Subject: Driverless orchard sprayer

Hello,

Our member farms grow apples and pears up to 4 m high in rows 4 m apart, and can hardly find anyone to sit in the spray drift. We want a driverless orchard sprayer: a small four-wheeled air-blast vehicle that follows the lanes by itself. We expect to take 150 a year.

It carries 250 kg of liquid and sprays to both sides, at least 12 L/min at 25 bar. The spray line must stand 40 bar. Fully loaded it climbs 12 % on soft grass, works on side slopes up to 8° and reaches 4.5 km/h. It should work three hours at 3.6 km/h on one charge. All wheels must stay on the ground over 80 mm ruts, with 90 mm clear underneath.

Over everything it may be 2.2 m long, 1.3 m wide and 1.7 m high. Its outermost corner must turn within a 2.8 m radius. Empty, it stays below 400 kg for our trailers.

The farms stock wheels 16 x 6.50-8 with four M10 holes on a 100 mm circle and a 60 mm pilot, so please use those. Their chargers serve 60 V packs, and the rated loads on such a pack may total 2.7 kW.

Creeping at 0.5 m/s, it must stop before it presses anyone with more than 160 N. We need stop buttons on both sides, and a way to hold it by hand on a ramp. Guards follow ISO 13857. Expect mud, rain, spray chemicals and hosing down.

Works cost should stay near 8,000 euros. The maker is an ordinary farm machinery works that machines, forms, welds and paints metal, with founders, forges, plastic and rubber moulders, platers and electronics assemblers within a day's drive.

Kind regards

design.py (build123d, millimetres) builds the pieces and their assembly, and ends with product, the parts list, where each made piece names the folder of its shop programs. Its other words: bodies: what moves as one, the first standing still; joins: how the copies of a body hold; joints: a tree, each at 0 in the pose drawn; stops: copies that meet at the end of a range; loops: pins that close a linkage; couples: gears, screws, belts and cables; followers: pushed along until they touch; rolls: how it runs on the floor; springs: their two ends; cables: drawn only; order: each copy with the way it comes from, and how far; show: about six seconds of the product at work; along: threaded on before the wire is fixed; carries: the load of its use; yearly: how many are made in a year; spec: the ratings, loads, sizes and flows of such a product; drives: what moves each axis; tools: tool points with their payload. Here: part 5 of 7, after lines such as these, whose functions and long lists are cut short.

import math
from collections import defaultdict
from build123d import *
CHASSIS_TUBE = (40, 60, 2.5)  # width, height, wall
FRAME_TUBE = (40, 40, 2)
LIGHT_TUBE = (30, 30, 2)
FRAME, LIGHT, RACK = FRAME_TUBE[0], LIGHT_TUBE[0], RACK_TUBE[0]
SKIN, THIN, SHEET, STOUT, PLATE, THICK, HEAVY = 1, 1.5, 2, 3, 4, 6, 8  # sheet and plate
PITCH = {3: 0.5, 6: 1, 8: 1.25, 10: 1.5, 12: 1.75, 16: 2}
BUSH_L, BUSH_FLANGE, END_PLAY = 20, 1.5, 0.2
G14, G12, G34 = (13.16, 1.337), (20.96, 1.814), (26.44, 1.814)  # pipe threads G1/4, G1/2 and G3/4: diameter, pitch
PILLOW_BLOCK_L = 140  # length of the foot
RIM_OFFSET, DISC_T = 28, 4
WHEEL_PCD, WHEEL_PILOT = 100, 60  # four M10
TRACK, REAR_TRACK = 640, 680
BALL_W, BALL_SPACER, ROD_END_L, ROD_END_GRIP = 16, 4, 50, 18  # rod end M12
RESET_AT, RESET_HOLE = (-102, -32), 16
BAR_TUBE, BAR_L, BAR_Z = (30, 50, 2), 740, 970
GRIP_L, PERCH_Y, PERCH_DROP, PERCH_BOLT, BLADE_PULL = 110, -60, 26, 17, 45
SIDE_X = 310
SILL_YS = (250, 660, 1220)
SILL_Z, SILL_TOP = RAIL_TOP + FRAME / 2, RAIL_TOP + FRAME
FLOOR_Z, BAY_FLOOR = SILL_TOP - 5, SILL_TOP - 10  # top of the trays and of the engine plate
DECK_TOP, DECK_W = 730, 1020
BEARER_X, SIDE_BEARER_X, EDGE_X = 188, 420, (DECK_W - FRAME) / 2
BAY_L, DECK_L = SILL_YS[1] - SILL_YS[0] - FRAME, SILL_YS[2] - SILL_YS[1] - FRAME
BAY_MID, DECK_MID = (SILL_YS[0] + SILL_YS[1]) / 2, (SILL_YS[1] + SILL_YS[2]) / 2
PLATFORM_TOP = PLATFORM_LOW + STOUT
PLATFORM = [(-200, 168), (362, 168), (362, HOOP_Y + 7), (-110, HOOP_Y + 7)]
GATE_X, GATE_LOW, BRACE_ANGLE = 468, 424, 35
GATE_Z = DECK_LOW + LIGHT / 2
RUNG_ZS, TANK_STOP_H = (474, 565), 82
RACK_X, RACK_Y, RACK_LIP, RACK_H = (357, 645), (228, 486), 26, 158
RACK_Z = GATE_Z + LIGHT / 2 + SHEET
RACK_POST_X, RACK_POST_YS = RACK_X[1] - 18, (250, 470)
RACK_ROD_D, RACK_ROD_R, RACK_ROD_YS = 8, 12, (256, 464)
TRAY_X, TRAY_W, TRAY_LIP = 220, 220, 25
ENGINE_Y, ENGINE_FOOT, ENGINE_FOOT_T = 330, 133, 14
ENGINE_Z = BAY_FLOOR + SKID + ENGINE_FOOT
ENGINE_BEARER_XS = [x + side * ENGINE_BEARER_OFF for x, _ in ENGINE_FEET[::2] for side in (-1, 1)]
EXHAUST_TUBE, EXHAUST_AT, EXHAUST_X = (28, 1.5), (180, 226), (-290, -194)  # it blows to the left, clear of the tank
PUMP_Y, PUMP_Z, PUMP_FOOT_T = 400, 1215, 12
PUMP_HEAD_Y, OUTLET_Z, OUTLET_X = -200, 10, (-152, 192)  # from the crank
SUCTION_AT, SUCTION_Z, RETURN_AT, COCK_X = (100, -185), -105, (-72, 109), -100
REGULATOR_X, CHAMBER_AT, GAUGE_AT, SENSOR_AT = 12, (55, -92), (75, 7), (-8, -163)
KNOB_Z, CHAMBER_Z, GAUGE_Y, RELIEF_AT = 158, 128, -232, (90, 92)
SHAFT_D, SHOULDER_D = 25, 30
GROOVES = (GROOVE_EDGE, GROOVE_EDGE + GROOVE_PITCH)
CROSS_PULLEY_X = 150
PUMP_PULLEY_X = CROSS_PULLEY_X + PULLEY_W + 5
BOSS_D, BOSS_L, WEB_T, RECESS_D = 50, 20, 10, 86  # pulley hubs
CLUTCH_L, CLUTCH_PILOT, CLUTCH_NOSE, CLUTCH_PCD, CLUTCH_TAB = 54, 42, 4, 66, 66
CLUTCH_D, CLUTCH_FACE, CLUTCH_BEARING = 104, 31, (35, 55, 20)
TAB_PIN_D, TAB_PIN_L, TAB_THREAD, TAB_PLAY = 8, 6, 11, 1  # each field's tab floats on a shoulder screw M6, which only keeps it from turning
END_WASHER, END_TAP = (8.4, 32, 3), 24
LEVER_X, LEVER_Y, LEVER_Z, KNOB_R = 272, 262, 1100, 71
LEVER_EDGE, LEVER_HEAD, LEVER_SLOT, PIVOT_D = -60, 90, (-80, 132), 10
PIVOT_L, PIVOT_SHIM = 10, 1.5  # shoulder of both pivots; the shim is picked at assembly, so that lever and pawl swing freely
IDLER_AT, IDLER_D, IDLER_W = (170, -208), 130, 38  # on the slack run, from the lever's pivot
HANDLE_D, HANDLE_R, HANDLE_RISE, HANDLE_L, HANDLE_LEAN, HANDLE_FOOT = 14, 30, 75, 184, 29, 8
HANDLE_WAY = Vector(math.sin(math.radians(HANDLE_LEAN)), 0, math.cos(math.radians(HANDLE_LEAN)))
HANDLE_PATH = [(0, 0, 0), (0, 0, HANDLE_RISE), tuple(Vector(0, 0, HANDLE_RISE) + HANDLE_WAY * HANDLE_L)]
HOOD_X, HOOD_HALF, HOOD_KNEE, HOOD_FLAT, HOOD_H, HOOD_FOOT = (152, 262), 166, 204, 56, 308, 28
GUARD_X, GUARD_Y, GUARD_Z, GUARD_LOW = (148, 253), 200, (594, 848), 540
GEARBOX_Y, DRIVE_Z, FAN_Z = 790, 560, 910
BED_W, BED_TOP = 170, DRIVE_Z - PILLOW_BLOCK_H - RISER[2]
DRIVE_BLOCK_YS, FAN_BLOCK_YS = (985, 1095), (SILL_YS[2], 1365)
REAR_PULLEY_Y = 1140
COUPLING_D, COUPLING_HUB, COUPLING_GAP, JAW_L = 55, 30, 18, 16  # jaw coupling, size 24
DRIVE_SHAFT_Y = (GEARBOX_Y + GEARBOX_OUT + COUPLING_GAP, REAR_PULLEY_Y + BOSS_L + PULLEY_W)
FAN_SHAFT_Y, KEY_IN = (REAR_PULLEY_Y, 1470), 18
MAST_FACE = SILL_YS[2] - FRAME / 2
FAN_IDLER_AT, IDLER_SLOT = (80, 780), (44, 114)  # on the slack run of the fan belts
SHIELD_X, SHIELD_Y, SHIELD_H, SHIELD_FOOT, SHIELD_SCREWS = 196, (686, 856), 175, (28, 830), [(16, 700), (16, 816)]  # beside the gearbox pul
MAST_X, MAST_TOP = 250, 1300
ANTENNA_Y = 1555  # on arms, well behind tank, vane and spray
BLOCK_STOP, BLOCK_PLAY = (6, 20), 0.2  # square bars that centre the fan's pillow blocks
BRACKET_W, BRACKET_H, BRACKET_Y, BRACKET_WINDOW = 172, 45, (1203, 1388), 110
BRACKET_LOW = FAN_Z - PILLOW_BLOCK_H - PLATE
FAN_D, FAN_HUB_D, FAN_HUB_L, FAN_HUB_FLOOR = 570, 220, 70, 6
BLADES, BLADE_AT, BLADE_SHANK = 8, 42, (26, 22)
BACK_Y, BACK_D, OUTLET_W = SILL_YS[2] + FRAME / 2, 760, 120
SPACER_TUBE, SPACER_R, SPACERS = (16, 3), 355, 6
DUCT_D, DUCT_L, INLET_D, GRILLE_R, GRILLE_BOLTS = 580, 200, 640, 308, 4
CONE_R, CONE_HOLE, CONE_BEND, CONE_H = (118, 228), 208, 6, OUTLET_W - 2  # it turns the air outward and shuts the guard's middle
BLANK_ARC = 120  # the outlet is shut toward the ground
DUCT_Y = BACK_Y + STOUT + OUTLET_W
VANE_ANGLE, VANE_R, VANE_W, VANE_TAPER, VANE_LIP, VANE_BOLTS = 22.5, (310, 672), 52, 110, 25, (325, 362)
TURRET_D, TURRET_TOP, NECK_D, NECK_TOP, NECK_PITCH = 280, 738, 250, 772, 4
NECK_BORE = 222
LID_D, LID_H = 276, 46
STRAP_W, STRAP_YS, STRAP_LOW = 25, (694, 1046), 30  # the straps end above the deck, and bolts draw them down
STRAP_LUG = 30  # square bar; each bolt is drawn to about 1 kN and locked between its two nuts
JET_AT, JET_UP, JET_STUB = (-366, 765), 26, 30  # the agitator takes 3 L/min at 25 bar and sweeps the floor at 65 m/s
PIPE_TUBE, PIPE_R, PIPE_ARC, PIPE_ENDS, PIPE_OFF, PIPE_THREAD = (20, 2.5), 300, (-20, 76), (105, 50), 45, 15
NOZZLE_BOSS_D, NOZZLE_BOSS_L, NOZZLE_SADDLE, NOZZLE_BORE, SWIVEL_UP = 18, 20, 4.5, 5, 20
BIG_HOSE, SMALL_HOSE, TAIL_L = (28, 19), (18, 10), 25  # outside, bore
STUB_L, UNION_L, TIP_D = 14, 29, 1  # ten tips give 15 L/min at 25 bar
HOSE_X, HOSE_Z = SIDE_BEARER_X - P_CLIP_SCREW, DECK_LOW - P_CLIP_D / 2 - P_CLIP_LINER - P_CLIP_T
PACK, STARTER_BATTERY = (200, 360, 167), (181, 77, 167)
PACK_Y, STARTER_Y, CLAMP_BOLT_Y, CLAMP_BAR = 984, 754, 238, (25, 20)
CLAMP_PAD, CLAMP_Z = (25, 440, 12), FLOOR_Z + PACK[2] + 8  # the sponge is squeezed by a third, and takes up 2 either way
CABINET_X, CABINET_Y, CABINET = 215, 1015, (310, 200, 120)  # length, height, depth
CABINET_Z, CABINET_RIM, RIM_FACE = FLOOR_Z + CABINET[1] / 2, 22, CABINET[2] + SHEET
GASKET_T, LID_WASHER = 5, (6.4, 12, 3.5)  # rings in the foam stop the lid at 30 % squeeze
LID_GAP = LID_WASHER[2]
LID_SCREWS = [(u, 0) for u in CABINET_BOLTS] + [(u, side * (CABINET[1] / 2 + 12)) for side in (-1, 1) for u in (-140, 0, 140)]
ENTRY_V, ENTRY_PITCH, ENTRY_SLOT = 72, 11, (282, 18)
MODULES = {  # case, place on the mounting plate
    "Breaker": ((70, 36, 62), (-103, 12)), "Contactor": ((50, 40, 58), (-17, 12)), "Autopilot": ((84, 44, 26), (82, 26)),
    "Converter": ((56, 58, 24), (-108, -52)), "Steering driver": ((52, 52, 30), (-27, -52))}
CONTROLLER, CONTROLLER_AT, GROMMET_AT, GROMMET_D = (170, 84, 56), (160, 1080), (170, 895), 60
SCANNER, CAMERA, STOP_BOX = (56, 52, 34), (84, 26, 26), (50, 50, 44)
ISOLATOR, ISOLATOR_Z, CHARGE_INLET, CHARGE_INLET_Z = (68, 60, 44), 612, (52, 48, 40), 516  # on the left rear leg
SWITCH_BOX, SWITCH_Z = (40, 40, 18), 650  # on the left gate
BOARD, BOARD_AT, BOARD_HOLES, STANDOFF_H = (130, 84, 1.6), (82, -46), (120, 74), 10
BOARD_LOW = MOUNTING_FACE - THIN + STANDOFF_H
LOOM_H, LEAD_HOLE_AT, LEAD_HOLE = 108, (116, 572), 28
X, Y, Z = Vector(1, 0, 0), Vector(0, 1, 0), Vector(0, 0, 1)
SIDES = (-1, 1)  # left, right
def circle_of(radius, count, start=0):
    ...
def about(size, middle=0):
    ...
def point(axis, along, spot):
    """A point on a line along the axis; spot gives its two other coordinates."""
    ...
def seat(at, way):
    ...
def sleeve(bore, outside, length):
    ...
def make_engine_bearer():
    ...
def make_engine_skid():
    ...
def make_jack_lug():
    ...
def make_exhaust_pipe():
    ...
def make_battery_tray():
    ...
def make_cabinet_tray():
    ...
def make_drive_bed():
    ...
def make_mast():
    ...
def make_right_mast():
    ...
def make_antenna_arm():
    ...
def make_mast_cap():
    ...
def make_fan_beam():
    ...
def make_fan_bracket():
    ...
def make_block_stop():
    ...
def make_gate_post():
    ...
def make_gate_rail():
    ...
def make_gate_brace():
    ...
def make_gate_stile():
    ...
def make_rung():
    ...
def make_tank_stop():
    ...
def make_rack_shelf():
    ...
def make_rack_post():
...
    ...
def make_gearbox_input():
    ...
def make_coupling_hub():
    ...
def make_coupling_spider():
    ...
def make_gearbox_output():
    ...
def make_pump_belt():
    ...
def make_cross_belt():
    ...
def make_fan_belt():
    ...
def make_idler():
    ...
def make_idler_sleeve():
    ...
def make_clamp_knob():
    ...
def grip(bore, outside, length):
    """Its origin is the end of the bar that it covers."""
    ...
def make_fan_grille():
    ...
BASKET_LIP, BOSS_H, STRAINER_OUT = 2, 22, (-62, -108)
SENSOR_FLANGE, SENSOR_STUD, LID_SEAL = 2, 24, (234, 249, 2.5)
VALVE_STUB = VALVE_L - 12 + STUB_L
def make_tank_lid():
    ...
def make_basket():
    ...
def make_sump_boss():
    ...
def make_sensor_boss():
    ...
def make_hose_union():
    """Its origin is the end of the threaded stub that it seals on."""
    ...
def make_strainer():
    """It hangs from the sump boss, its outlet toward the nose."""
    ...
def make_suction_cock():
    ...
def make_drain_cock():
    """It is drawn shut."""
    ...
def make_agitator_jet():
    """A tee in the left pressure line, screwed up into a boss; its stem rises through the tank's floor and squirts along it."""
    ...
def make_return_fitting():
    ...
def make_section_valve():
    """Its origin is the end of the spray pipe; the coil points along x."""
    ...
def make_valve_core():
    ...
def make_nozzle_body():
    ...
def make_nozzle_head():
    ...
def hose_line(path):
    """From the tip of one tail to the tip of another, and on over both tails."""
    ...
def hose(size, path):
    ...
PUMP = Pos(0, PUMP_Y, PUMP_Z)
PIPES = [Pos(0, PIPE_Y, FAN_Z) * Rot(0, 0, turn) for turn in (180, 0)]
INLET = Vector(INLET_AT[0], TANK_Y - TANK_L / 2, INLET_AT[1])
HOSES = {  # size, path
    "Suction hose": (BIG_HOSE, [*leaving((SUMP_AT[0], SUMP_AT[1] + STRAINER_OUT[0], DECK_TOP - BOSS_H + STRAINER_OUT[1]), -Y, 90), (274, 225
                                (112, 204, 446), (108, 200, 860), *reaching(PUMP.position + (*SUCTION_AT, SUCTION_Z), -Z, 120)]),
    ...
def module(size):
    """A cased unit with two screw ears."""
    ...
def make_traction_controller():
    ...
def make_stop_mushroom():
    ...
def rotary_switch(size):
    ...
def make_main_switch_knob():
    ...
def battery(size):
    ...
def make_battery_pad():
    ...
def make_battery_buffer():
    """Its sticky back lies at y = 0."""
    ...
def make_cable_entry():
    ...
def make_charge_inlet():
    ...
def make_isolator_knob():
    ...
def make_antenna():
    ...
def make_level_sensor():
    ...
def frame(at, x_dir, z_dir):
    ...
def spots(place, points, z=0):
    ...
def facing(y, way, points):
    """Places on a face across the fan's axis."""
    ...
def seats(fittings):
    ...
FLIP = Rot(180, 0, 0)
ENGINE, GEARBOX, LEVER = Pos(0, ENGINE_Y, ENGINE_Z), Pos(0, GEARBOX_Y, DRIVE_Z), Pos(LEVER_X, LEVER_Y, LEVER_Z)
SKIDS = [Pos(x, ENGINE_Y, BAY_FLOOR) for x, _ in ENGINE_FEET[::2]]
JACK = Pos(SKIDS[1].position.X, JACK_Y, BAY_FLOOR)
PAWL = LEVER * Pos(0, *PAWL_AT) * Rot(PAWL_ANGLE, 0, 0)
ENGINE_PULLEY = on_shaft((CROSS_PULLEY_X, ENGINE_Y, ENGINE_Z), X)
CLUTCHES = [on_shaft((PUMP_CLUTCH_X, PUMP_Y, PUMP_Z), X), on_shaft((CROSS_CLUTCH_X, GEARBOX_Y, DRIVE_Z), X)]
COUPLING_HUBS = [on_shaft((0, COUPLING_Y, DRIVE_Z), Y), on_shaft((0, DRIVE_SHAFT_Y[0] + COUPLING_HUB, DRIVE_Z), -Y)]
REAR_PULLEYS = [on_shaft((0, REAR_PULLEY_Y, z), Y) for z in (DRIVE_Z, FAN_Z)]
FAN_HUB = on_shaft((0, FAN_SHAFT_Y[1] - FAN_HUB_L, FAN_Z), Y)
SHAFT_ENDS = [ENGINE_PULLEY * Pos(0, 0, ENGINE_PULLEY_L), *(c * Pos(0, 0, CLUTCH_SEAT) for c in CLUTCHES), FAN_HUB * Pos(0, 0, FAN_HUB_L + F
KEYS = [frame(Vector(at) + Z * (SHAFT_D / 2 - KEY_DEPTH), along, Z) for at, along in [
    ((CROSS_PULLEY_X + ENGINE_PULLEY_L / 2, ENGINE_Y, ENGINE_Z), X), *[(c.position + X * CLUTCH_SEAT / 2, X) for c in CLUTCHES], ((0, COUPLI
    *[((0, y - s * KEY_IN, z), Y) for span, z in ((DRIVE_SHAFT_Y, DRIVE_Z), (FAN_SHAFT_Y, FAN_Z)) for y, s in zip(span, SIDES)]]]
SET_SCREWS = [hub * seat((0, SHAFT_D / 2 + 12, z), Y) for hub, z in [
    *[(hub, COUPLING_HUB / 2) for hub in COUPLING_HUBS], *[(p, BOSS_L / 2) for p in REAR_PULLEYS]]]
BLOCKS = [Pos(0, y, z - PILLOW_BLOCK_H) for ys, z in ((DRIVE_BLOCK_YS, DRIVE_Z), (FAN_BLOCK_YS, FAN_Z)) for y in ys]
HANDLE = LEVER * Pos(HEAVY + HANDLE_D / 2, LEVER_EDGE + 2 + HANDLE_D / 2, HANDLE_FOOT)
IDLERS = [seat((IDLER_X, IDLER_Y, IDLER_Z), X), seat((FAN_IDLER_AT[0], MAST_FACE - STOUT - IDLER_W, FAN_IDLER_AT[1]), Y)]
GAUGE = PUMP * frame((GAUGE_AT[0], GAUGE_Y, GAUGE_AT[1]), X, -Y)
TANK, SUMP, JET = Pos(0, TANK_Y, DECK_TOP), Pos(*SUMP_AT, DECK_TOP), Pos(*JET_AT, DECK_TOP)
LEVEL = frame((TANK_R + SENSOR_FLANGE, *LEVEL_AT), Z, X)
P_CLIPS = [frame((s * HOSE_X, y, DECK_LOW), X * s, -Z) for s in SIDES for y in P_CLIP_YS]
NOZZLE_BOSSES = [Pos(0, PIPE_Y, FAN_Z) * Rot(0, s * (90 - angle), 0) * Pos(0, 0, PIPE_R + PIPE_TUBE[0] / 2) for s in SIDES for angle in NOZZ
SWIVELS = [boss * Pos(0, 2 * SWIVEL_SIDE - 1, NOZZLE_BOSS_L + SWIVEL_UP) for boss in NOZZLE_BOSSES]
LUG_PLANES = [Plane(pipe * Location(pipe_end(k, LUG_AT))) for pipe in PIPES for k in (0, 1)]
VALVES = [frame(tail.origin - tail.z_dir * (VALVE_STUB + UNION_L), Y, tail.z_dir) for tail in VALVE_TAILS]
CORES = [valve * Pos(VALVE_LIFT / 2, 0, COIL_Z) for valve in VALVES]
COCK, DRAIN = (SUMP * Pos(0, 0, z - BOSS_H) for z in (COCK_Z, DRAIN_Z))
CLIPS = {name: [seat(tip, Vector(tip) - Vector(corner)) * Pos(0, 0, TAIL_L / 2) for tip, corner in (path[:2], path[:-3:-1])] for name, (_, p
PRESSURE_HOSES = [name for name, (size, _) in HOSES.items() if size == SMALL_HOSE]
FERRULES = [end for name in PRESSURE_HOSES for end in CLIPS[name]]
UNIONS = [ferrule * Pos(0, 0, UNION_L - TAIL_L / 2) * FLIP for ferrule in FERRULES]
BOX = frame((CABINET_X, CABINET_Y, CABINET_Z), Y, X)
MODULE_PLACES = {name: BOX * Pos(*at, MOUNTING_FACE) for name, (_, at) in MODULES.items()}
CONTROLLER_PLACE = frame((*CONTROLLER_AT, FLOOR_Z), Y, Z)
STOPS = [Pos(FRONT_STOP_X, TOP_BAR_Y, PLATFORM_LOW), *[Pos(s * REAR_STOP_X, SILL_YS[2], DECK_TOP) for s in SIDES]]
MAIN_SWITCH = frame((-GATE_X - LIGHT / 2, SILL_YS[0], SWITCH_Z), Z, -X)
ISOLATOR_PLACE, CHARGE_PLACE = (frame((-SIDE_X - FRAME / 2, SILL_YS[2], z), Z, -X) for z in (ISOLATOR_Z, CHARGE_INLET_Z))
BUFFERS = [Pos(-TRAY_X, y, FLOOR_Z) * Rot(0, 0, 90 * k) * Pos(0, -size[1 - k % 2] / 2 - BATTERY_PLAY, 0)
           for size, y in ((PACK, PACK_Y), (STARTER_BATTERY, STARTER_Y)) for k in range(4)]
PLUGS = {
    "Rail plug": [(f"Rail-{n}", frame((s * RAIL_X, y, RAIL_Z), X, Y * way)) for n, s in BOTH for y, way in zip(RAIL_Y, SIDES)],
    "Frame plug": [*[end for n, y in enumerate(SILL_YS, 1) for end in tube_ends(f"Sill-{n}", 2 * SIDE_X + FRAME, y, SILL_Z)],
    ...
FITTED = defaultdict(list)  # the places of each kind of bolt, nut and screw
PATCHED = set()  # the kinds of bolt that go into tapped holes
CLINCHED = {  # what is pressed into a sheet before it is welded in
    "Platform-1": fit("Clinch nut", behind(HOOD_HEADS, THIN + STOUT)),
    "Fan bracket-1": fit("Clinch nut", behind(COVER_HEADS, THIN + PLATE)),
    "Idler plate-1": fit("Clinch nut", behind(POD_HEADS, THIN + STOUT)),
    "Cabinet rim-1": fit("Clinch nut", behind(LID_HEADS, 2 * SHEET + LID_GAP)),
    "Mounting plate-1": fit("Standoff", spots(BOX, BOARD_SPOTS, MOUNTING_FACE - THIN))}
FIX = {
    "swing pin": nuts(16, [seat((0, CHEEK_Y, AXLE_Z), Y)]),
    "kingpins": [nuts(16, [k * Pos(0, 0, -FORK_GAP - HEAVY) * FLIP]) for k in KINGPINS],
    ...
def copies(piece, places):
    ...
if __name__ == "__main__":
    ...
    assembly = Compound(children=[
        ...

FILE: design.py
        *copies(make_engine_bearer(), [frame((x, BAY_MID - BAY_L / 2, BAY_FLOOR - PLATE - RACK / 2), X, Y) for x in ENGINE_BEARER_XS]),  # Engine bearer
        JACK * make_jack_lug(),  # Jack lug-1
        Pos(-TRAY_X, DECK_MID, FLOOR_Z) * make_battery_tray(),  # Battery tray-1
        Pos(-TRAY_X, DECK_MID, FLOOR_Z) * make_battery_fence(),  # Battery fence-1
        Pos(TRAY_X, DECK_MID, FLOOR_Z) * make_cabinet_tray(),  # Cabinet tray-1
        Pos(0, DECK_MID, BED_TOP) * make_drive_bed(),  # Drive bed-1
        Pos(-MAST_X, SILL_YS[2], DECK_TOP) * make_mast(),  # Mast-1
        Pos(MAST_X, SILL_YS[2], DECK_TOP) * make_right_mast(),  # Right mast-1
        *copies(make_antenna_arm(), [frame((s * MAST_X, BACK_Y, MAST_TOP - RACK / 2), X, Y) for s in SIDES]),  # Antenna arm
        *copies(make_mast_cap(), [Pos(s * MAST_X, ANTENNA_Y, MAST_TOP) for s in SIDES]),  # Mast cap
        Pos(0, SILL_YS[2], BRACKET_LOW - FRAME / 2) * make_fan_beam(),  # Fan beam-1
        Pos(0, BRACKET_Y[0], BRACKET_LOW) * make_fan_bracket(),  # Fan bracket-1
        *copies(make_block_stop(), [b * Pos(x, 0, 0) for b in BLOCKS[2:] for x in about(PILLOW_BLOCK_L + 2 * BLOCK_PLAY + BLOCK_STOP[0])]),  # Block stop
        *copies(make_gate_post(), [Pos(s * GATE_X, SILL_YS[0], GATE_Z) for s in SIDES]),  # Gate post
        *copies(make_gate_rail(), [frame((s * GATE_X, SILL_YS[0], GATE_Z), -X, -Y) for s in SIDES]),  # Gate rail
        *copies(make_gate_brace(), [Pos(s * GATE_X, SILL_YS[0] + LIGHT / 2, SILL_Z) * Rot(0, 90 - s * 90, BRACE_ANGLE) for s in SIDES]),  # Gate brace
        *copies(make_gate_stile(), [Pos(s * EDGE_X, SILL_YS[1], GATE_LOW) for s in SIDES]),  # Gate stile
        *copies(make_rung(), [frame((s * (SIDE_X + FRAME / 2), SILL_YS[1], z), Y, X * s) for s in SIDES for z in RUNG_ZS]),  # Rung
        Pos(RACK_X[0], RACK_Y[0], RACK_Z) * make_rack_shelf(),  # Rack shelf-1
        *copies(make_rack_post(), [Pos(RACK_POST_X, y, RACK_Z) for y in RACK_POST_YS]),  # Rack post
        frame((RACK_POST_X, RACK_POST_YS[0] - RACK / 2, RACK_Z + RACK_H - RACK / 2), X, Y) * make_rack_rail(),  # Rack rail-1
        *copies(make_rack_rod(), [Pos(PLATFORM[1][0], y, PLATFORM_TOP + RACK_ROD_D / 2) for y in RACK_ROD_YS]),  # Rack rod
        Pos(EDGE_X, SILL_YS[1], DECK_TOP) * make_tank_stop(),  # Tank stop-1
        LEVER * make_lever_stand(),  # Lever stand-1
        *copies(make_engine_skid(), SKIDS),  # Engine skid
        ENGINE * make_engine_block(),  # Engine block-1
        ENGINE * make_engine_cowl(),  # Engine cowl-1
        ENGINE * make_fuel_tank(),  # Fuel tank-1
        ENGINE * make_air_cleaner(),  # Air cleaner-1
        ENGINE * make_silencer(),  # Silencer-1
        ENGINE * make_silencer_guard(),  # Silencer guard-1
        ENGINE * seat((EXHAUST_X[0], *EXHAUST_AT), X) * make_exhaust_pipe(),  # Exhaust pipe-1
        ENGINE * make_engine_switch(),  # Engine switch-1
        ENGINE * make_crankshaft(),  # Crankshaft-1
        ENGINE_PULLEY * make_engine_pulley(),  # Engine pulley-1
        PUMP * make_pump_crankcase(),  # Pump crankcase-1
        PUMP * make_pump_crank(),  # Pump crank-1
        PUMP * make_pump_head(),  # Pump head-1
        PUMP * Pos(*CHAMBER_AT, CHAMBER_Z) * make_air_chamber(),  # Air chamber-1
        PUMP * Pos(REGULATOR_X, PUMP_HEAD_Y, KNOB_Z) * make_regulator_knob(),  # Regulator knob-1
        GAUGE * make_gauge_case(),  # Gauge case-1
        GAUGE * make_gauge_dial(),  # Gauge dial-1
        PUMP * Pos(RELIEF_AT[0], PUMP_HEAD_Y, RELIEF_AT[1]) * make_relief_lever(),  # Relief lever-1
        PUMP * Pos(COCK_X, PUMP_HEAD_Y, OUTLET_Z + 20) * make_cock_handle(),  # Cock handle-1
        PUMP * Pos(*SENSOR_AT, 44) * make_pressure_sensor(),  # Pressure sensor-1
        *copies(make_clutch_field(), CLUTCHES),  # Clutch field
        *copies(make_tab_screw(), FITTED["Tab screw"]),  # Tab screw
        *copies(make_clutch_rotor(), CLUTCHES),  # Clutch rotor
        *copies(make_clutch_armature(), CLUTCHES),  # Clutch armature
        *copies(sleeve(CLUTCH_BEARING[0] + 0.06, *CLUTCH_BEARING[1:]), [c * Pos(0, 0, CLUTCH_FACE + 1) for c in CLUTCHES]),  # Clutch bearing
        CLUTCHES[0] * Pos(0, 0, CLUTCH_L) * make_pump_pulley(),  # Pump pulley-1
        CLUTCHES[1] * Pos(0, 0, CLUTCH_L) * make_gearbox_pulley(),  # Gearbox pulley-1
        *copies(make_pump_belt(), [frame((PUMP_PULLEY_X + g, ENGINE_Y, ENGINE_Z), Y, X) for g in GROOVES]),  # Pump belt
        *copies(make_cross_belt(), [frame((CROSS_PULLEY_X + g, ENGINE_Y, ENGINE_Z), Y, X) for g in GROOVES]),  # Cross belt
        *copies(make_fan_belt(), [frame((0, REAR_PULLEY_Y + BOSS_L + g, DRIVE_Z), X, -Y) for g in GROOVES]),  # Fan belt
        LEVER * make_tension_lever(),  # Tension lever-1
        HANDLE * make_lever_handle(),  # Lever handle-1
        HANDLE * seat(HANDLE_PATH[-1], HANDLE_WAY) * grip(HANDLE_D, 26, 86),  # Lever grip-1
        PAWL * make_pawl(),  # Pawl-1
        *copies(make_pivot_screw(), [place * seat((PIVOT_L + END_PLAY, 0, 0), X) for place in (LEVER, PAWL)]),  # Pivot screw
        *copies(sleeve(PIVOT_D + 0.1, 16, PIVOT_SHIM), [place * seat((HEAVY, 0, 0), X) for place in (LEVER, PAWL)]),  # Pivot shim
        LEVER * seat((HEAVY, 0, KNOB_R), X) * make_clamp_knob(),  # Clamp knob-1
        *copies(make_idler(), IDLERS),  # Idler
        *copies(make_idler_sleeve(), IDLERS),  # Idler sleeve
        IDLERS[0] * Pos(0, 0, IDLER_W) * make_idler_spacer(),  # Idler spacer-1
        Pos(FAN_IDLER_AT[0], MAST_FACE, DECK_TOP) * make_idler_slider(),  # Idler slider-1
        Pos(HOOD_X[0], PUMP_Y, PLATFORM_TOP) * make_hood(),  # Hood-1
        Pos(HOOD_X[1], PUMP_Y, PLATFORM_TOP) * make_hood_side(),  # Hood side-1
        Pos(HOOD_X[0] - SKIN, PUMP_Y, PLATFORM_TOP) * make_hood_inner_side(),  # Hood inner side-1
        Pos(HOOD_X[0] - SHEET, PUMP_Y, PLATFORM_TOP) * make_hood_apron(),  # Hood apron-1
        Pos(GUARD_X[1], GUARD_Y, BAY_FLOOR) * make_belt_guard(),  # Belt guard-1
        GEARBOX * make_gearbox_case(),  # Gearbox case-1
        GEARBOX * make_gearbox_input(),  # Gearbox input-1
        GEARBOX * make_gearbox_output(),  # Gearbox output-1
        *copies(make_coupling_hub(), COUPLING_HUBS),  # Coupling hub
        COUPLING_HUBS[0] * Pos(0, 0, COUPLING_HUB) * make_coupling_spider(),  # Coupling spider-1
        frame((0, DRIVE_SHAFT_Y[0], DRIVE_Z), Y, Z) * make_drive_shaft(),  # Drive shaft-1
        frame((0, FAN_SHAFT_Y[0], FAN_Z), Y, Z) * make_fan_shaft(),  # Fan shaft-1
        REAR_PULLEYS[0] * make_drive_pulley(),  # Drive pulley-1
        REAR_PULLEYS[1] * make_fan_pulley(),  # Fan pulley-1
        *copies(make_riser(), [Pos(0, y, BED_TOP) for y in DRIVE_BLOCK_YS]),  # Riser
        *copies(make_pillow_block_housing(), BLOCKS),  # Pillow block housing
        *copies(make_pillow_block_outer_ring(), BLOCKS),  # Pillow block outer ring
        *copies(make_pillow_block_inner_ring(), BLOCKS),  # Pillow block inner ring
        *copies(set_screw(8, 12), SET_SCREWS),  # Set screw
        *copies(make_key(), KEYS),  # Key
        *copies(sleeve(*END_WASHER), SHAFT_ENDS),  # End washer
        Pos(0, 0, 0) * make_fan_belt_cover(),  # Fan belt cover-1
        Pos(0, 0, 0) * make_idler_cover(),  # Idler cover-1
        Pos(SHIELD_X, 0, FLOOR_Z) * make_pulley_shield(),  # Pulley shield-1
        FAN_HUB * make_fan_hub(),  # Fan hub-1
        *copies(make_fan_blade(), [FAN_HUB * Rot(0, 0, k * 360 / BLADES) * Pos(0, FAN_HUB_D / 2, BLADE_AT) for k in range(BLADES)]),  # Fan blade
        Pos(0, BACK_Y, FAN_Z) * make_back_plate(),  # Back plate-1
        seat((0, BACK_Y + STOUT + CONE_H - THIN, FAN_Z), -Y) * make_air_cone(),  # Air cone-1
        *copies(make_duct_spacer(), facing(BACK_Y + STOUT, 1, circle_of(SPACER_R, SPACERS))),  # Duct spacer
        Pos(0, DUCT_Y, FAN_Z) * make_outlet_ring(),  # Outlet ring-1
        frame((0, DUCT_Y, FAN_Z), -Z, -Y) * Rot(0, 0, -BLANK_ARC / 2) * make_outlet_blank(),  # Outlet blank-1
        frame((0, DUCT_Y + SHEET, FAN_Z), -Z, Y) * make_duct(),  # Duct-1
        Pos(0, DUCT_Y + SHEET + DUCT_L, FAN_Z) * make_inlet_ring(),  # Inlet ring-1
        frame((0, DUCT_Y + 2 * SHEET + DUCT_L, FAN_Z), X, Y) * make_fan_grille(),  # Fan grille-1
        Pos(0, BACK_Y, FAN_Z) * Rot(0, VANE_ANGLE, 0) * Pos(0, 0, VANE_R[0]) * make_vane(),  # Vane-1
        TANK * make_tank(),  # Tank-1
        TANK * Pos(0, 0, TURRET_TOP) * sleeve(NECK_BORE, NECK_D, NECK_TOP - TURRET_TOP),  # Filler neck-1
        TANK * Pos(0, 0, NECK_TOP) * make_basket(),  # Basket-1
        TANK * Pos(0, 0, NECK_TOP) * sleeve(*LID_SEAL),  # Lid seal-1
        TANK * Pos(0, 0, NECK_TOP + BASKET_LIP) * make_tank_lid(),  # Tank lid-1
        *copies(make_strap(), [Pos(0, y, DECK_TOP) for y in STRAP_YS]),  # Strap
        *copies(make_strap_lug(), [frame((s * STRAP_LUG_X, y, DECK_TOP + STRAP_LOW + STRAP_LUG / 2), X * s, Z) for y in STRAP_YS for s in SIDES]),  # Strap lug
        *copies(make_sump_boss(), [SUMP * FLIP, JET * FLIP]),  # Sump boss
        JET * make_agitator_jet(),  # Agitator jet-1
        SUMP * Pos(0, 0, -BOSS_H) * make_strainer(),  # Strainer-1
        COCK * make_suction_cock(),  # Suction cock-1
        DRAIN * make_drain_cock(),  # Drain cock-1
        seat(INLET, -Y) * make_return_fitting(),  # Return fitting-1
        LEVEL * make_sensor_boss(),  # Sensor boss-1
        LEVEL * make_level_sensor(),  # Level sensor-1
        *copies(make_spray_pipe(), PIPES),  # Spray pipe
        *copies(make_pipe_cap(), [pipe * Location(pipe_end(1, PIPE_ENDS[1])) for pipe in PIPES]),  # Pipe cap
        *copies(make_pipe_lug(), [frame(p.origin - p.x_dir * PIPE_TUBE[0] / 2 - Y * PIPE_OFF, -p.x_dir, Y) for p in LUG_PLANES]),  # Pipe lug
        *copies(make_nozzle_boss(), NOZZLE_BOSSES),  # Nozzle boss
        *copies(make_nozzle_body(), [boss * Pos(0, 0, NOZZLE_BOSS_L) for boss in NOZZLE_BOSSES]),  # Nozzle body
        *copies(make_nozzle_head(), SWIVELS),  # Nozzle head
        *copies(make_section_valve(), VALVES),  # Section valve
        *copies(make_valve_core(), CORES),  # Valve core
        hose(*HOSES["Suction hose"]),  # Suction hose-1
        hose(*HOSES["Return hose"]),  # Return hose-1
        hose(*HOSES["Agitator hose"]),  # Agitator hose-1
        hose(*HOSES["Left pressure hose"]),  # Left pressure hose-1
        hose(*HOSES["Right pressure hose"]),  # Right pressure hose-1
        hose(*HOSES["Link hose"]),  # Link hose-1
        *copies(hose_clip(BIG_HOSE), CLIPS["Suction hose"] + CLIPS["Return hose"] + CLIPS["Agitator hose"][:1]),  # Hose clip
        *copies(sleeve(SMALL_HOSE[0], SMALL_HOSE[0] + 3, 20), [c * Pos(0, 0, -10) for c in FERRULES]),  # Ferrule

        *copies(make_hose_union(), UNIONS),  # Hose union
        *copies(make_p_clip_band(), P_CLIPS),  # P-clip band
        *copies(make_p_clip_liner(), P_CLIPS),  # P-clip liner
        Pos(-TRAY_X, PACK_Y, FLOOR_Z) * battery(PACK),  # Traction battery-1
        Pos(-TRAY_X, STARTER_Y, FLOOR_Z) * battery(STARTER_BATTERY),  # Starter battery-1
        Pos(-TRAY_X, DECK_MID, CLAMP_Z) * make_battery_clamp(),  # Battery clamp-1
        Pos(-TRAY_X, DECK_MID, CLAMP_Z - CLAMP_PAD[2]) * make_battery_pad(),  # Battery pad-1
        *copies(make_battery_buffer(), BUFFERS),  # Battery buffer
        BOX * make_cabinet(),  # Cabinet-1
        *copies(make_cabinet_end(), spots(BOX, [(u, 0) for u in about(CABINET[0] - THIN)])),  # Cabinet end
        BOX * make_mounting_plate(),  # Mounting plate-1
        BOX * Pos(0, 0, CABINET[2]) * make_cabinet_rim(),  # Cabinet rim-1
        BOX * Pos(0, 0, RIM_FACE) * make_cabinet_gasket(),  # Cabinet gasket-1
        *copies(sleeve(*LID_WASHER), spots(BOX, LID_SCREWS, RIM_FACE)),  # Lid washer
        BOX * Pos(0, 0, RIM_FACE + LID_GAP) * make_cabinet_lid(),  # Cabinet lid-1
        BOX * Pos(0, ENTRY_V, 0) * make_cable_entry(),  # Cable entry-1
        BOX * Pos(*BOARD_AT, BOARD_LOW) * make_switching_board(),  # Switching board-1
        *copies(sleeve(3, 4.2, STANDOFF_H), FITTED["Standoff"]),  # Standoff
        *copies(make_clinch_nut(), FITTED["Clinch nut"]),  # Clinch nut
        MODULE_PLACES["Breaker"] * module(MODULES["Breaker"][0]),  # Breaker-1
        MODULE_PLACES["Contactor"] * module(MODULES["Contactor"][0]),  # Contactor-1
        MODULE_PLACES["Autopilot"] * module(MODULES["Autopilot"][0]),  # Autopilot-1
        MODULE_PLACES["Converter"] * module(MODULES["Converter"][0]),  # Converter-1
        MODULE_PLACES["Steering driver"] * module(MODULES["Steering driver"][0]),  # Steering driver-1
        CONTROLLER_PLACE * make_traction_controller(),  # Traction controller-1
        Pos(*GROMMET_AT, FLOOR_Z) * grommet(GROMMET_D, SHEET),  # Tray grommet-1
        Pos(*LEAD_HOLE_AT, PLATFORM_TOP) * grommet(LEAD_HOLE, STOUT),  # Platform grommet-1
        *copies(make_antenna(), [Pos(s * MAST_X, ANTENNA_Y, MAST_TOP + THICK) for s in SIDES]),  # Antenna
        MAIN_SWITCH * rotary_switch(SWITCH_BOX),  # Main switch-1
        MAIN_SWITCH * Pos(0, 0, SWITCH_BOX[2]) * make_main_switch_knob(),  # Main switch knob-1
        ISOLATOR_PLACE * rotary_switch(ISOLATOR),  # Isolator-1
        ISOLATOR_PLACE * Pos(0, 0, ISOLATOR[2]) * make_isolator_knob(),  # Isolator knob-1
        CHARGE_PLACE * make_charge_inlet(),  # Charge inlet-1
        *copies(module(STOP_BOX), STOPS),  # Stop box
        *copies(make_stop_mushroom(), [stop * Pos(0, 0, STOP_BOX[2]) for stop in STOPS]),  # Stop button
        *copies(tube_plug(CHASSIS_TUBE), seats(PLUGS["Rail plug"])),  # Rail plug
        *copies(tube_plug(FRAME_TUBE), seats(PLUGS["Frame plug"])),  # Frame plug
        *copies(tube_plug(LIGHT_TUBE), seats(PLUGS["Top bar plug"])),  # Top bar plug
        *copies(tube_plug(BAR_TUBE), seats(PLUGS["Handlebar plug"])),  # Handlebar plug
        *copies(make_bumper_plug(), seats(PLUGS["Bumper plug"])),  # Bumper plug
        *copies(flange_bolt(6, 10), FITTED["Bolt M6x10"]),  # Bolt M6x10
        *copies(flange_bolt(6, 12), FITTED["Bolt M6x12"]),  # Bolt M6x12
        *copies(flange_bolt(6, 16), FITTED["Bolt M6x16"]),  # Bolt M6x16
        *copies(flange_bolt(6, 25), FITTED["Bolt M6x25"]),  # Bolt M6x25
        *copies(flange_bolt(8, 20), FITTED["Bolt M8x20"]),  # Bolt M8x20
        *copies(flange_bolt(8, 30), FITTED["Bolt M8x30"]),  # Bolt M8x30
        *copies(flange_bolt(8, 140), FITTED["Bolt M8x140"]),  # Bolt M8x140
        *copies(flange_bolt(8, 210), FITTED["Bolt M8x210"]),  # Bolt M8x210
        *copies(flange_bolt(10, 20), FITTED["Bolt M10x20"]),  # Bolt M10x20
        *copies(flange_bolt(10, 40), FITTED["Bolt M10x40"]),  # Bolt M10x40
        *copies(flange_bolt(10, 60), FITTED["Bolt M10x60"]),  # Bolt M10x60
        *copies(flange_bolt(10, 65), FITTED["Bolt M10x65"]),  # Bolt M10x65
        *copies(flange_bolt(10, 80), FITTED["Bolt M10x80"]),  # Bolt M10x80
        *copies(flange_bolt(10, 110), FITTED["Bolt M10x110"]),  # Bolt M10x110
        *copies(make_cap_screw(), FITTED["Cap screw"]),  # Cap screw
        *copies(flange_bolt(10, 120), FITTED["Bolt M10x120"]),  # Bolt M10x120
        *copies(draw_bolt(80), FITTED["Draw bolt M10x80"]),  # Draw bolt M10x80
        *copies(draw_bolt(120), FITTED["Draw bolt M10x120"]),  # Draw bolt M10x120
        *copies(draw_bolt(200), FITTED["Draw bolt M10x200"]),  # Draw bolt M10x200
        *copies(flange_nut(6), FITTED["Nut M6"]),  # Nut M6
        *copies(flange_nut(8), FITTED["Nut M8"]),  # Nut M8
        *copies(flange_nut(10), FITTED["Nut M10"]),  # Nut M10
        *copies(flange_nut(12), FITTED["Nut M12"]),  # Nut M12
        *copies(flange_nut(16), FITTED["Nut M16"]),  # Nut M16
        *copies(pan_screw(4.2, 9.5, 8, 3.1), FITTED["Tapping screw"]),  # Tapping screw
        *copies(pan_screw(3, 6, 5.6, 2.4), FITTED["Board screw"]),  # Board screw
    ])


# ================================================================ bill of materials
RED, BLACK, ZINC, STAINLESS = "#c41e32 paint", "#2b2e33 paint", "zinc steel", "stainless steel"
S235, S355, DC01, C45, SS304 = "mild steel S235", "structural steel S355", "steel DC01", "steel C45", "stainless steel 304"
AL6061, AL5052 = "aluminium 6061-T6", "aluminium 5052-H32"


def thread(male, d, start, end, pitch=None):
    return {"male": male, "d": d, "pitch": pitch or PITCH[d], "from": list(start), "to": list(end)}


def threads(male, axis, d, span, *places, pitch=None):
    return [thread(male, d, *(point(axis, along, spot) for along in span), pitch) for spot in places or [(0, 0)]]


def male(*where, pitch=None):
    return threads(True, *where, pitch=pitch)


def female(*where, pitch=None):
    return threads(False, *where, pitch=pitch)


def made(material, finish, *names):
    return {name: {"folder": name.lower().replace(" ", "_").replace("-", "_"), "material": material, "finish": finish} for name in names}


def bought(what, material, finish, grams, tapped=None, **more):
    return {"bought": what, "material": material, "finish": finish, "grams": grams, **({"threads": tapped} if tapped else {}), **more}


def fastener(kind):
    d, *length = (int(n) for n in kind.split(" M")[1].split("x"))
    if kind.startswith("Draw"):
        return {"bought": f"ISO4017 M{d}x{length[0]}"}
    if length:
        patch, plain = ", with locking patch" * (kind in PATCHED), max(0, length[0] - 2 * d - (6 if length[0] <= 125 else 12))
        return bought(f"hex flange bolt M{d} x {length[0]}, class 8.8, zinc plated, DIN 6921{patch}", "steel, class 8.8", ZINC,
                      round(0.0062 * d * d * (length[0] + 2.8 * d), 1), male(Z, d, (-plain, -length[0])))
    what = f"serrated flange nut M{d}, class 8, zinc plated, DIN 6923" if d < 12 else f"all-metal lock nut with flange M{d}, class 8, zinc plated, ISO 7044"
    return bought(what, "steel, class 8", ZINC, round(0.014 * d ** 3, 1), female(Z, d, (0, NUT_SIZES[d][1])))


def spray_hose(name):
    """Its route and 3 % of slack, made up to the next 50 mm."""
    length = 50 * math.ceil(1.03 * hose_line(HOSES[name][1]).length / 50)
    return bought(f"spray hose 3/8 inch, 60 bar, {length / 1000:g} m", "rubber NBR", "#f0b40a plastic", round(0.22 * length), flexible=True)


WHEEL = "lugged wheel 16 x 6.50-8 on a steel rim, 4 x M10 on PCD 100, 280 kg"
TRANSAXLE = "electric transaxle: brushless motor 60 V 2200 W 4000 rpm with Hall sensors, reducer 60:1, differential, 12 V spring brake 6 N m, drum brakes"
ACTUATOR_UNIT = "electric linear actuator 24 V 500 W, 6000 N, 35 mm/s, stroke 100, self-locking, with stroke sensor and end switches"
ENGINE_UNIT = "petrol engine 270 cc, 6.6 kW, electric start 12 V with 18 A charging coil, rectifier-regulator and run relay, shaft 25 mm"
PUMP_UNIT = "three-plunger spray pump 20 L/min, 40 bar, 800 rpm, with air chamber, regulator and cock"
GAUGE_UNIT = "glycerine-filled gauge, 0 to 60 bar, case 98, back entry G1/4"
CLUTCH_UNIT = "electromagnetic clutch 12 V 25 W, 40 N m, bore 25, bearing-mounted field, pulley flange on its own ball bearing"
FAN_UNIT = "axial impeller 570, eight aerofoil blades clamped in a die-cast hub, bore 25, balanced, 3200 rpm at most"
TRIP_UNIT = "sealed limit switch with sprung roller plunger, 2 NC with positive opening"
GEARBOX_UNIT = "bevel gearbox 1:1, 7 kW at 3000 rpm, shafts 25"
BLOCK_UNIT = "pillow block UCP205, shaft 25, 36.5 high, bolts 105 apart"
P_CLIP_UNIT = "P-clip 18 mm, band 12 wide, rubber-lined steel, M5"
ROD_END_UNIT = "maintenance-free rod end SI12, tapped M12"
NOZZLE_UNIT = "brass swivel nozzle G1/4 with shut-off tap and friction lock, ceramic hollow-cone tip 1.0"
STRAINER_UNIT = "suction strainer G3/4 with shut-off cock, hose tail 19, and a drain cock under its bowl"
VALVE_UNIT = "pilot-operated solenoid valve 12 V 14 W, 50 bar, shut by its spring, M20 x 1.5 and G1/2"
IDLER_UNIT = "flat idler pulley 130 x 36 with sealed ball bearings (2RS), bore 10"
HUB_BEARING_UNIT = "deep groove ball bearing 6204-2RS, sealed, 20 x 47 x 14"
HAND_LEVER = "hand brake lever for a 22 mm bar, with return spring"
STOP_UNIT = "compact emergency stop box 50 x 50 with ears, 40 mm head, twist release, 2 NC"
SWITCH_UNIT = "sealed rotary battery switch 12 V 30 A"
ISOLATOR_UNIT = "sealed rotary battery isolator 80 V 100 A, lockable"
AERIAL_UNIT = "whip aerial 433 MHz on a mast with stud M8"

PIECES = {
    **made(S235, BLACK, "Rail", "Rail sleeve", "Cross member", "Cable duct", "Front cheek", "Rear cheek", "Swing stop", "Pedestal", "Bumper arm", "Bumper", "Sensor shelf", "Swing beam",
           "Swing boss", "Kingpin boss", "Anchor plate", "Cheek gusset", "Nose prop", "Head plate", "Column", "Handlebar", "Horn", "Guard rail", "Stay",
           "Tension lever", "Strap lug", "Bumper guide", "Spring seat", "Striker", "Lock stop"),
    **made(S235, RED, "Sill", "Frame sleeve", "Side sill", "Leg", "Front deck beam", "Rear deck beam", "Bearer", "Deck edge", "Post", "Top bar", "Hoop", "Joist", "Platform", "Engine plate",
           "Battery tray", "Battery fence", "Cabinet tray", "Drive bed", "Mast", "Mast cap", "Fan beam", "Fan bracket", "Gate post", "Gate rail", "Gate brace", "Gate stile", "Rung",
           "Rack shelf", "Rack post", "Rack rail", "Rack rod", "Tank stop", "Lever stand", "Side bearer", "Tank rail", "Tank rail arm", "Idler plate",
           "Switch leg", "Slat", "Hoop rail", "Jack lug", "Right mast", "Antenna arm", "Block stop", "Hood apron", "Engine bearer"),
    **made(DC01, RED, "Bulkhead", "Hood", "Hood side", "Belt guard", "Fan belt cover", "Vane", "Tail plate", "Heat shield", "Pulley shield",
           "Hood inner side", "Side screen", "Belt wall", "Idler cover"),
    **made(DC01, "light grey paint", "Cabinet", "Cabinet end", "Cabinet rim", "Mounting plate", "Cabinet lid", "Outlet ring", "Duct", "Inlet ring", "Outlet blank"),
    **made(DC01, BLACK, "Strap"),
    **made(S355, BLACK, "Stub axle", "Left knuckle", "Right knuckle", "Axle pad", "Brake stop", "Lever handle"),
    **made(C45, ZINC, "Kingpin", "Swing pin", "Tie rod", "Drive shaft", "Fan shaft"),
    **made(S235, ZINC, "U-bolt", "Bearing spacer", "Idler spacer", "Duct spacer", "Pawl"),
    **made("spring steel", BLACK, "Bumper spring"),
    **made(AL6061, "aluminium", "Riser", "Engine skid", "Idler slider"),
    **made(AL6061, "anodised aluminium", "Hub", "Battery clamp"),
    **made(AL6061, "dark grey anodised aluminium", "Engine pulley", "Gearbox pulley", "Drive pulley", "Fan pulley"),
    **made(AL5052, "aluminium", "Back plate", "Air cone"),
    **made(SS304, STAINLESS, "Spray pipe", "Pipe cap", "Pipe lug", "Nozzle boss", "Exhaust pipe", "Bumper rod"),
    **made("ASA", "#e9e9e4 plastic", "Nose"),
    **made("HDPE", "#22b94a plastic", "Tank"),
    **made("foam", "black rubber", "Cabinet gasket"),  # closed-cell EPDM
    **made("FR4", "green", "Switching board"),
    "Tyre": bought(WHEEL, "rubber", "black rubber", 4600),
    "Rim": bought(WHEEL, "steel", BLACK, 2400),
    "Transaxle case": bought(TRANSAXLE, "aluminium and steel", BLACK, 10500),
    "Half shaft": bought(TRANSAXLE, "steel", "steel", 3900, female(Z, 10, (REAR_TRACK / 2 + RIM_OFFSET, REAR_TRACK / 2 + RIM_OFFSET - 14), *circle_of(WHEEL_PCD / 2, 4))),
    "Axle bearing": bought(TRANSAXLE, "bearing steel", "bright steel", 130),
    "Axle seal": bought(TRANSAXLE, "rubber NBR", "black rubber", 9),
    "Brake arm": bought(TRANSAXLE, "steel", ZINC, 160),
    "Differential": bought(TRANSAXLE, "steel", "steel", 4200),
    "Layshaft": bought(TRANSAXLE, "steel", "steel", 1500),
    "Motor stator": bought(TRANSAXLE, "aluminium, steel and copper", "aluminium", 6200),
    "Motor rotor": bought(TRANSAXLE, "steel", "steel", 3100),
    "Motor bearing": bought(TRANSAXLE, "bearing steel", "bright steel", 45),
    "Motor brake": bought(TRANSAXLE, "steel", BLACK, 1500),
    "Actuator body": bought(ACTUATOR_UNIT, "aluminium and steel", BLACK, 2600),
    "Actuator rod": bought(ACTUATOR_UNIT, "stainless steel", "chrome", 600, male(X, 12, (-ROD_END_L, ROD_END_GRIP - ROD_END_L))),
    "Anchor bolt": bought("shoulder screw ISO 7379 10 x 30, M8", "steel", ZINC, 32, male(Z, 8, (-CLEVIS_H - END_PLAY, -CLEVIS_H - 13))),
    "Tab screw": bought("shoulder screw 8 x 6, M6", "steel", ZINC, 10, male(Z, 6, (-TAB_PIN_L, -TAB_PIN_L - TAB_THREAD))),
    "Pivot screw": bought("shoulder screw 10 x 10, M8", "steel", ZINC, 18, male(Z, 8, (-PIVOT_L - END_PLAY, -PIVOT_L - HEAVY))),
    "Pivot shim": bought("shim ring DIN 988 10 x 16", "spring steel", "bright steel", 1.4),
    "Rod end": bought(ROD_END_UNIT, "zinc steel", ZINC, 81, female(X, 12, (-ROD_END_L, 22 - ROD_END_L))),
    "Rod end ball": bought(ROD_END_UNIT, "bearing steel", "chrome", 26),
    "Ball spacer": bought("spacer sleeve 12.2 x 17 x 4", "steel", ZINC, 3.5),
    "Swing bush": bought("flanged wrapped bronze bush 25 x 28 x 21.5", "bronze", "bronze", 28),
    "Kingpin bush": bought("flanged wrapped bronze bush 20 x 23 x 21.5", "bronze", "bronze", 23),
    "Swing shim": bought("shim ring DIN 988 25 x 35", "spring steel", "bright steel", 3.7),
    "Kingpin shim": bought("shim ring DIN 988 20 x 28", "spring steel", "bright steel", 2.3),
    "Guide bush": bought("flanged dry plain bush 16 x 18 x 21.5", "PTFE-lined bronze", "bronze", 12),
    "Stop washer": bought("large washer 8.4 x 24 x 2, ISO 7093", "steel", ZINC, 6),
    "Grease nipple": bought("grease nipple DIN 71412 A M6", "steel", ZINC, 3, male(Z, 6, (0, -5))),
    "Hub bearing inner": bought(HUB_BEARING_UNIT, "bearing steel", "bright steel", 36),
    "Hub bearing outer": bought(HUB_BEARING_UNIT, "bearing steel", "bright steel", 72),
    "Cap screw": {"bought": "ISO4762 M12x45"},
    "Jam nut": {"bought": "ISO4035 M12"},
    "Set screw": {"bought": "ISO4026 M8x12"},
    "Standoff": {"bought": "STANDOFF M3x10"},
    "Clinch nut": {"bought": "CLINCH M6"},
    "Lid washer": bought("spacer ring 6.4 x 12 x 3.5", "steel", ZINC, 2.2),
    "Board screw": {"bought": "ISO7045 M3x6"},
    "Tapping screw": {"bought": "TAPPING 4.2x9.5"},
    "Key": bought("parallel key DIN6885 A 8 x 7 x 25, steel C45", C45, "bright steel", 10),
    "End washer": bought("shaft end washer 8.4 x 32 x 3", "steel", ZINC, 18),
    **{name: bought(f"ribbed tube plug {size}", "LDPE", "black plastic", grams)
       for name, size, grams in zip(PLUGS, ("60 x 40", "40 x 40", "30 x 30", "50 x 30", "25 round"), (10, 6.5, 4, 6, 2.3))},
    "Hand grip": bought("rubber hand grip for a 22 mm bar", "rubber", "black rubber", 60),
    "Lever grip": bought("rubber lever grip for a 14 mm rod", "rubber", "black rubber", 40),
    "Brake perch": bought(HAND_LEVER, "aluminium", BLACK, 80, female(X, 6, (-1, -16), (0, PERCH_BOLT))),
    "Brake lever": bought(HAND_LEVER, "aluminium", "dark grey paint", 90),
    "Engine block": bought(ENGINE_UNIT, "cast aluminium", "#6f7276 paint", 17500),
    "Engine cowl": bought(ENGINE_UNIT, "pressed steel", "black paint", 2400),
    "Fuel tank": bought(ENGINE_UNIT, "steel", "#24479c paint", 1500),
    "Air cleaner": bought(ENGINE_UNIT, "PP", "#d5d6cc plastic", 450),
    "Silencer": bought(ENGINE_UNIT, "steel", "black paint", 1900),
    "Silencer guard": bought(ENGINE_UNIT, "aluminised steel", "dark grey paint", 600),
    "Engine switch": bought(ENGINE_UNIT, "PA6", "red plastic", 40),
    "Crankshaft": bought(ENGINE_UNIT, "forged steel", "steel", 4200, female(X, 8, (ENGINE_END - 1, ENGINE_END - 1 - END_TAP))),
    "Pump crankcase": bought(PUMP_UNIT, "cast aluminium", "#1d4a4c paint", 4200, female(X, 6, (PUMP_CLUTCH_X, PUMP_CLUTCH_X - 18), (0, CLUTCH_TAB))),
    "Pump crank": bought(PUMP_UNIT, "forged steel", "steel", 1900, female(X, 8, (PUMP_CLUTCH_X + CLUTCH_SEAT - 1, PUMP_CLUTCH_X + CLUTCH_SEAT - 1 - END_TAP))),
    "Pump head": bought(PUMP_UNIT, "brass", "nickel", 4600, [
        *female(Z, G14[0], (44, 30), SENSOR_AT, pitch=G14[1]), *female(Y, G14[0], (GAUGE_Y, GAUGE_Y + 14), GAUGE_AT, pitch=G14[1]),
        *female(Z, G34[0], (CHAMBER_Z, CHAMBER_Z - 18), CHAMBER_AT, pitch=G34[1]), *male(Z, 16, (KNOB_Z, KNOB_Z + 24), (REGULATOR_X, PUMP_HEAD_Y)),
        *[thread(True, G12[0], *((union * Pos(0, 0, z)).position - PUMP.position for z in (-STUB_L, 0)), G12[1]) for union in UNIONS[:3:2]]]),
    "Air chamber": bought(PUMP_UNIT, "stainless steel", STAINLESS, 900, male(Z, G34[0], (0, -15), pitch=G34[1])),
    "Regulator knob": bought(PUMP_UNIT, "PA6", "#137a86 plastic", 220, female(Z, 16, (0, 30))),
    "Gauge case": bought(GAUGE_UNIT, "stainless steel", STAINLESS, 260, male(Z, G14[0], (0, -10), pitch=G14[1])),
    "Gauge dial": bought(GAUGE_UNIT, "aluminium", "white paint", 30),
    "Relief lever": bought(PUMP_UNIT, "PA6", "#a5141e plastic", 50),
    "Cock handle": bought(PUMP_UNIT, "aluminium", "red paint", 25),
    "Pressure sensor": bought("pressure sensor 5 V, 0 to 60 bar, G1/4", "stainless steel", STAINLESS, 60, male(Z, G14[0], (0, -10), pitch=G14[1])),
    "Clutch field": bought(CLUTCH_UNIT, "steel and copper", BLACK, 900),
    "Clutch rotor": bought(CLUTCH_UNIT, "steel", ZINC, 780),
    "Clutch armature": bought(CLUTCH_UNIT, "steel", ZINC, 600, female(Z, 6, (CLUTCH_L, CLUTCH_L - 19), *circle_of(CLUTCH_PCD / 2, 4, 45))),
    "Clutch bearing": bought(CLUTCH_UNIT, "bearing steel", "bright steel", 150),
    "Pump pulley": bought("V-pulley 2 A 300, bolt-on, pilot 42", "cast aluminium", BLACK, 1900),
    "Pump belt": bought("V-belt A, 13 x 8, inside length 1829 +-2, of a matched pair", "rubber", "black rubber", 200, flexible=True),
    "Cross belt": bought("V-belt A, 13 x 8, inside length 1250 +-2, of a matched pair", "rubber", "black rubber", 135, flexible=True),
    "Fan belt": bought("V-belt A, 13 x 8, inside length 1030 +-2, of a matched pair", "rubber", "black rubber", 110, flexible=True),
    "Idler": bought(IDLER_UNIT, "PA6-GF30 and steel", "black plastic", 380),
    "Idler sleeve": bought(IDLER_UNIT, "steel", "steel", 90),
    "Clamp knob": bought("pear knob 40 with stud M8 x 16", "bakelite and steel", "#7a4a22 plastic", 70, male(Z, 8, (0, -2 * HEAVY))),
    "Gearbox case": bought(GEARBOX_UNIT, "cast aluminium", RED, 2900, female(X, 6, (CROSS_CLUTCH_X, CROSS_CLUTCH_X - 18), (0, CLUTCH_TAB))),
    "Gearbox input": bought(GEARBOX_UNIT, "steel", "steel", 900, female(X, 8, (CROSS_CLUTCH_X + CLUTCH_SEAT - 1, CROSS_CLUTCH_X + CLUTCH_SEAT - 1 - END_TAP))),
    "Gearbox output": bought(GEARBOX_UNIT, "steel", "steel", 700),
    "Coupling hub": bought("jaw coupling hub, size 24, bore 25 with keyway", "aluminium", "aluminium", 170, female(Y, 8, (COUPLING_D / 2, SHAFT_D / 2), (0, COUPLING_HUB / 2))),
    "Coupling spider": bought("spider for a jaw coupling, size 24, 92 Shore A, 35 N m", "polyurethane rubber", "orange rubber", 25),
    "Pillow block housing": bought(BLOCK_UNIT, "cast iron", "green paint", 610),
    "Pillow block outer ring": bought(BLOCK_UNIT, "bearing steel 100Cr6 with rubber seals", "bright steel", 105),
    "Pillow block inner ring": bought(BLOCK_UNIT, "bearing steel 100Cr6", "bright steel", 86),
    "Fan hub": bought(FAN_UNIT, "cast aluminium", "aluminium", 1700),
    "Fan blade": bought(FAN_UNIT, "PA6-GF30", "black plastic", 130),
    "Fan grille": bought("wire fan guard 600, gaps 8, four feet", "steel wire", ZINC, 1700),
    "Tank lid": bought("screw lid 250 with breather", "PP", "#d81e3c plastic", 420, female(Z, NECK_D, (18 - LID_H, -BASKET_LIP), pitch=NECK_PITCH)),
    "Filler neck": bought("weld-on threaded filler neck 250", "HDPE", "#22b94a plastic", 330, male(Z, NECK_D, (4, NECK_TOP - TURRET_TOP), pitch=NECK_PITCH)),
    "Basket": bought("filling basket 221 x 160", "PP", "white plastic", 220),
    "Sump boss": bought("spin-weld tank boss G3/4", "HDPE", "black plastic", 25, female(Z, G34[0], (BOSS_H, 4), pitch=G34[1])),
    "Return fitting": bought("spin-weld tank fitting with two hose tails 19", "HDPE", "black plastic", 20),
    "Strainer": bought(STRAINER_UNIT, "PP", "black plastic", 440, male(Z, G34[0], (0, 15), pitch=G34[1])),
    "Suction cock": bought(STRAINER_UNIT, "PP", "red plastic", 20),
    "Drain cock": bought(STRAINER_UNIT, "PP", "red plastic", 20),
    "Agitator jet": bought("in-line jet agitator G3/4 with two stubs G1/2, 50 bar, ceramic tip 1.0", "brass", "brass", 400, [
        *male(Z, G34[0], (-BOSS_H, 15 - BOSS_H), pitch=G34[1]),
        *[stub for s in SIDES for stub in male(Y, G12[0], (s * (JET_STUB - STUB_L), s * JET_STUB), (0, HOSE_Z - DECK_TOP), pitch=G12[1])]]),
    "Level sensor": bought("capacitive level transmitter 12 V, stud M12", "PP", "black plastic", 90, male(Z, 12, (0, -SENSOR_STUD))),
    "Nozzle body": bought(NOZZLE_UNIT, "brass", "brass", 75, male(Z, G14[0], (0, -9), pitch=G14[1])),
    "Nozzle head": bought(NOZZLE_UNIT, "brass", "brass", 55),
    "Section valve": bought(VALVE_UNIT, "stainless steel", STAINLESS, 480,
                            female(Z, PIPE_TUBE[0], (-12, 2), pitch=1.5) + male(Z, G12[0], (VALVE_STUB - STUB_L, VALVE_STUB), pitch=G12[1])),
    "Valve core": bought(VALVE_UNIT, "stainless steel", STAINLESS, 30),
    "Suction hose": bought("spiral suction hose 19 x 28", "rubber EPDM", "black rubber", 650, flexible=True),
    "Return hose": bought("braided return hose 19 x 28", "rubber EPDM", "grey rubber", 200, flexible=True),
    "Agitator hose": bought("braided agitator hose 19 x 28", "rubber EPDM", "grey rubber", 280, flexible=True),
    **{name: spray_hose(name) for name in PRESSURE_HOSES},
    "Hose clip": bought("worm-drive hose clip 20-32", "stainless steel", STAINLESS, 12),
    "Ferrule": bought("crimp ferrule for 3/8 inch hose", "stainless steel", STAINLESS, 14),
    "Hose union": bought("hose tail 10 with swivel nut G1/2 and sealing cone", "brass", "nickel", 55, female(Z, G12[0], (2 - STUB_L, 0), pitch=G12[1])),
    "P-clip band": bought(P_CLIP_UNIT, "zinc steel", ZINC, 7.3),
    "P-clip liner": bought(P_CLIP_UNIT, "rubber", "black rubber", 1.9, flexible=True),
    "Sensor boss": bought("blind spin-weld boss M12", "HDPE", "black plastic", 11, female(Z, 12, (0, -SENSOR_STUD - 3))),
    "Lid seal": bought("flat seal 234 x 249 x 2.5", "rubber EPDM", "black rubber", 17),
    "Prop pad": bought("rubber foot for a 20 mm square tube", "rubber EPDM", "black rubber", 5),
    "Battery pad": bought("self-adhesive sponge strip 25 x 12", "EPDM foam", "black rubber", 30),
    "Battery buffer": bought("self-adhesive sponge strip 6 x 3", "EPDM foam", "black rubber", 0.2),
    "Cable adjuster": bought("Bowden cable adjuster M8", "steel", ZINC, 13, male(Z, 8, (14, -14))),
    "Main switch": bought(SWITCH_UNIT, "PC", "#8fa6c4 plastic", 60),
    "Main switch knob": bought(SWITCH_UNIT, "PA6", "red plastic", 6),
    "Isolator": bought(ISOLATOR_UNIT, "PA6 and copper", "black plastic", 260),
    "Isolator knob": bought(ISOLATOR_UNIT, "PA6", "red plastic", 20),
    "Charge inlet": bought("surface-mounted charging socket 80 V 20 A with cap", "PA6", "black plastic", 90),
    "Reset switch": bought("sealed key switch M16 x 1, spring return, 1 NO", "brass", "nickel", 30, male(Z, RESET_HOLE, (0, -14), pitch=1)),
    "Reset nut": bought("panel nut M16 x 1", "brass", "nickel", 3, female(Z, RESET_HOLE, (0, 3), pitch=1)),
    "Traction battery": bought("LiFePO4 battery pack 60 V 40 Ah with BMS protection, thermistor, 100 A fuse and charge socket", "cells in a steel case", "dark grey paint", 22000),
    "Starter battery": bought("sealed lead battery 12 V 20 Ah with fused socket", "lead and ABS", "black plastic", 6000),
    "Breaker": bought("dc circuit breaker and isolator 80 A, 2 poles", "PA6", "white plastic", 240),
    "Contactor": bought("dc contactor 100 A with precharge resistor, coil 12 V 6 W", "PA6", "light grey plastic", 300),
    "Autopilot": bought("autopilot computer 12 V 10 W with inertial unit, dual RTK receiver and radio", "aluminium", "black paint", 180),
    "Converter": bought("dc converter 60 V to 24 V, 500 W, with input fuse", "aluminium", "aluminium", 200),
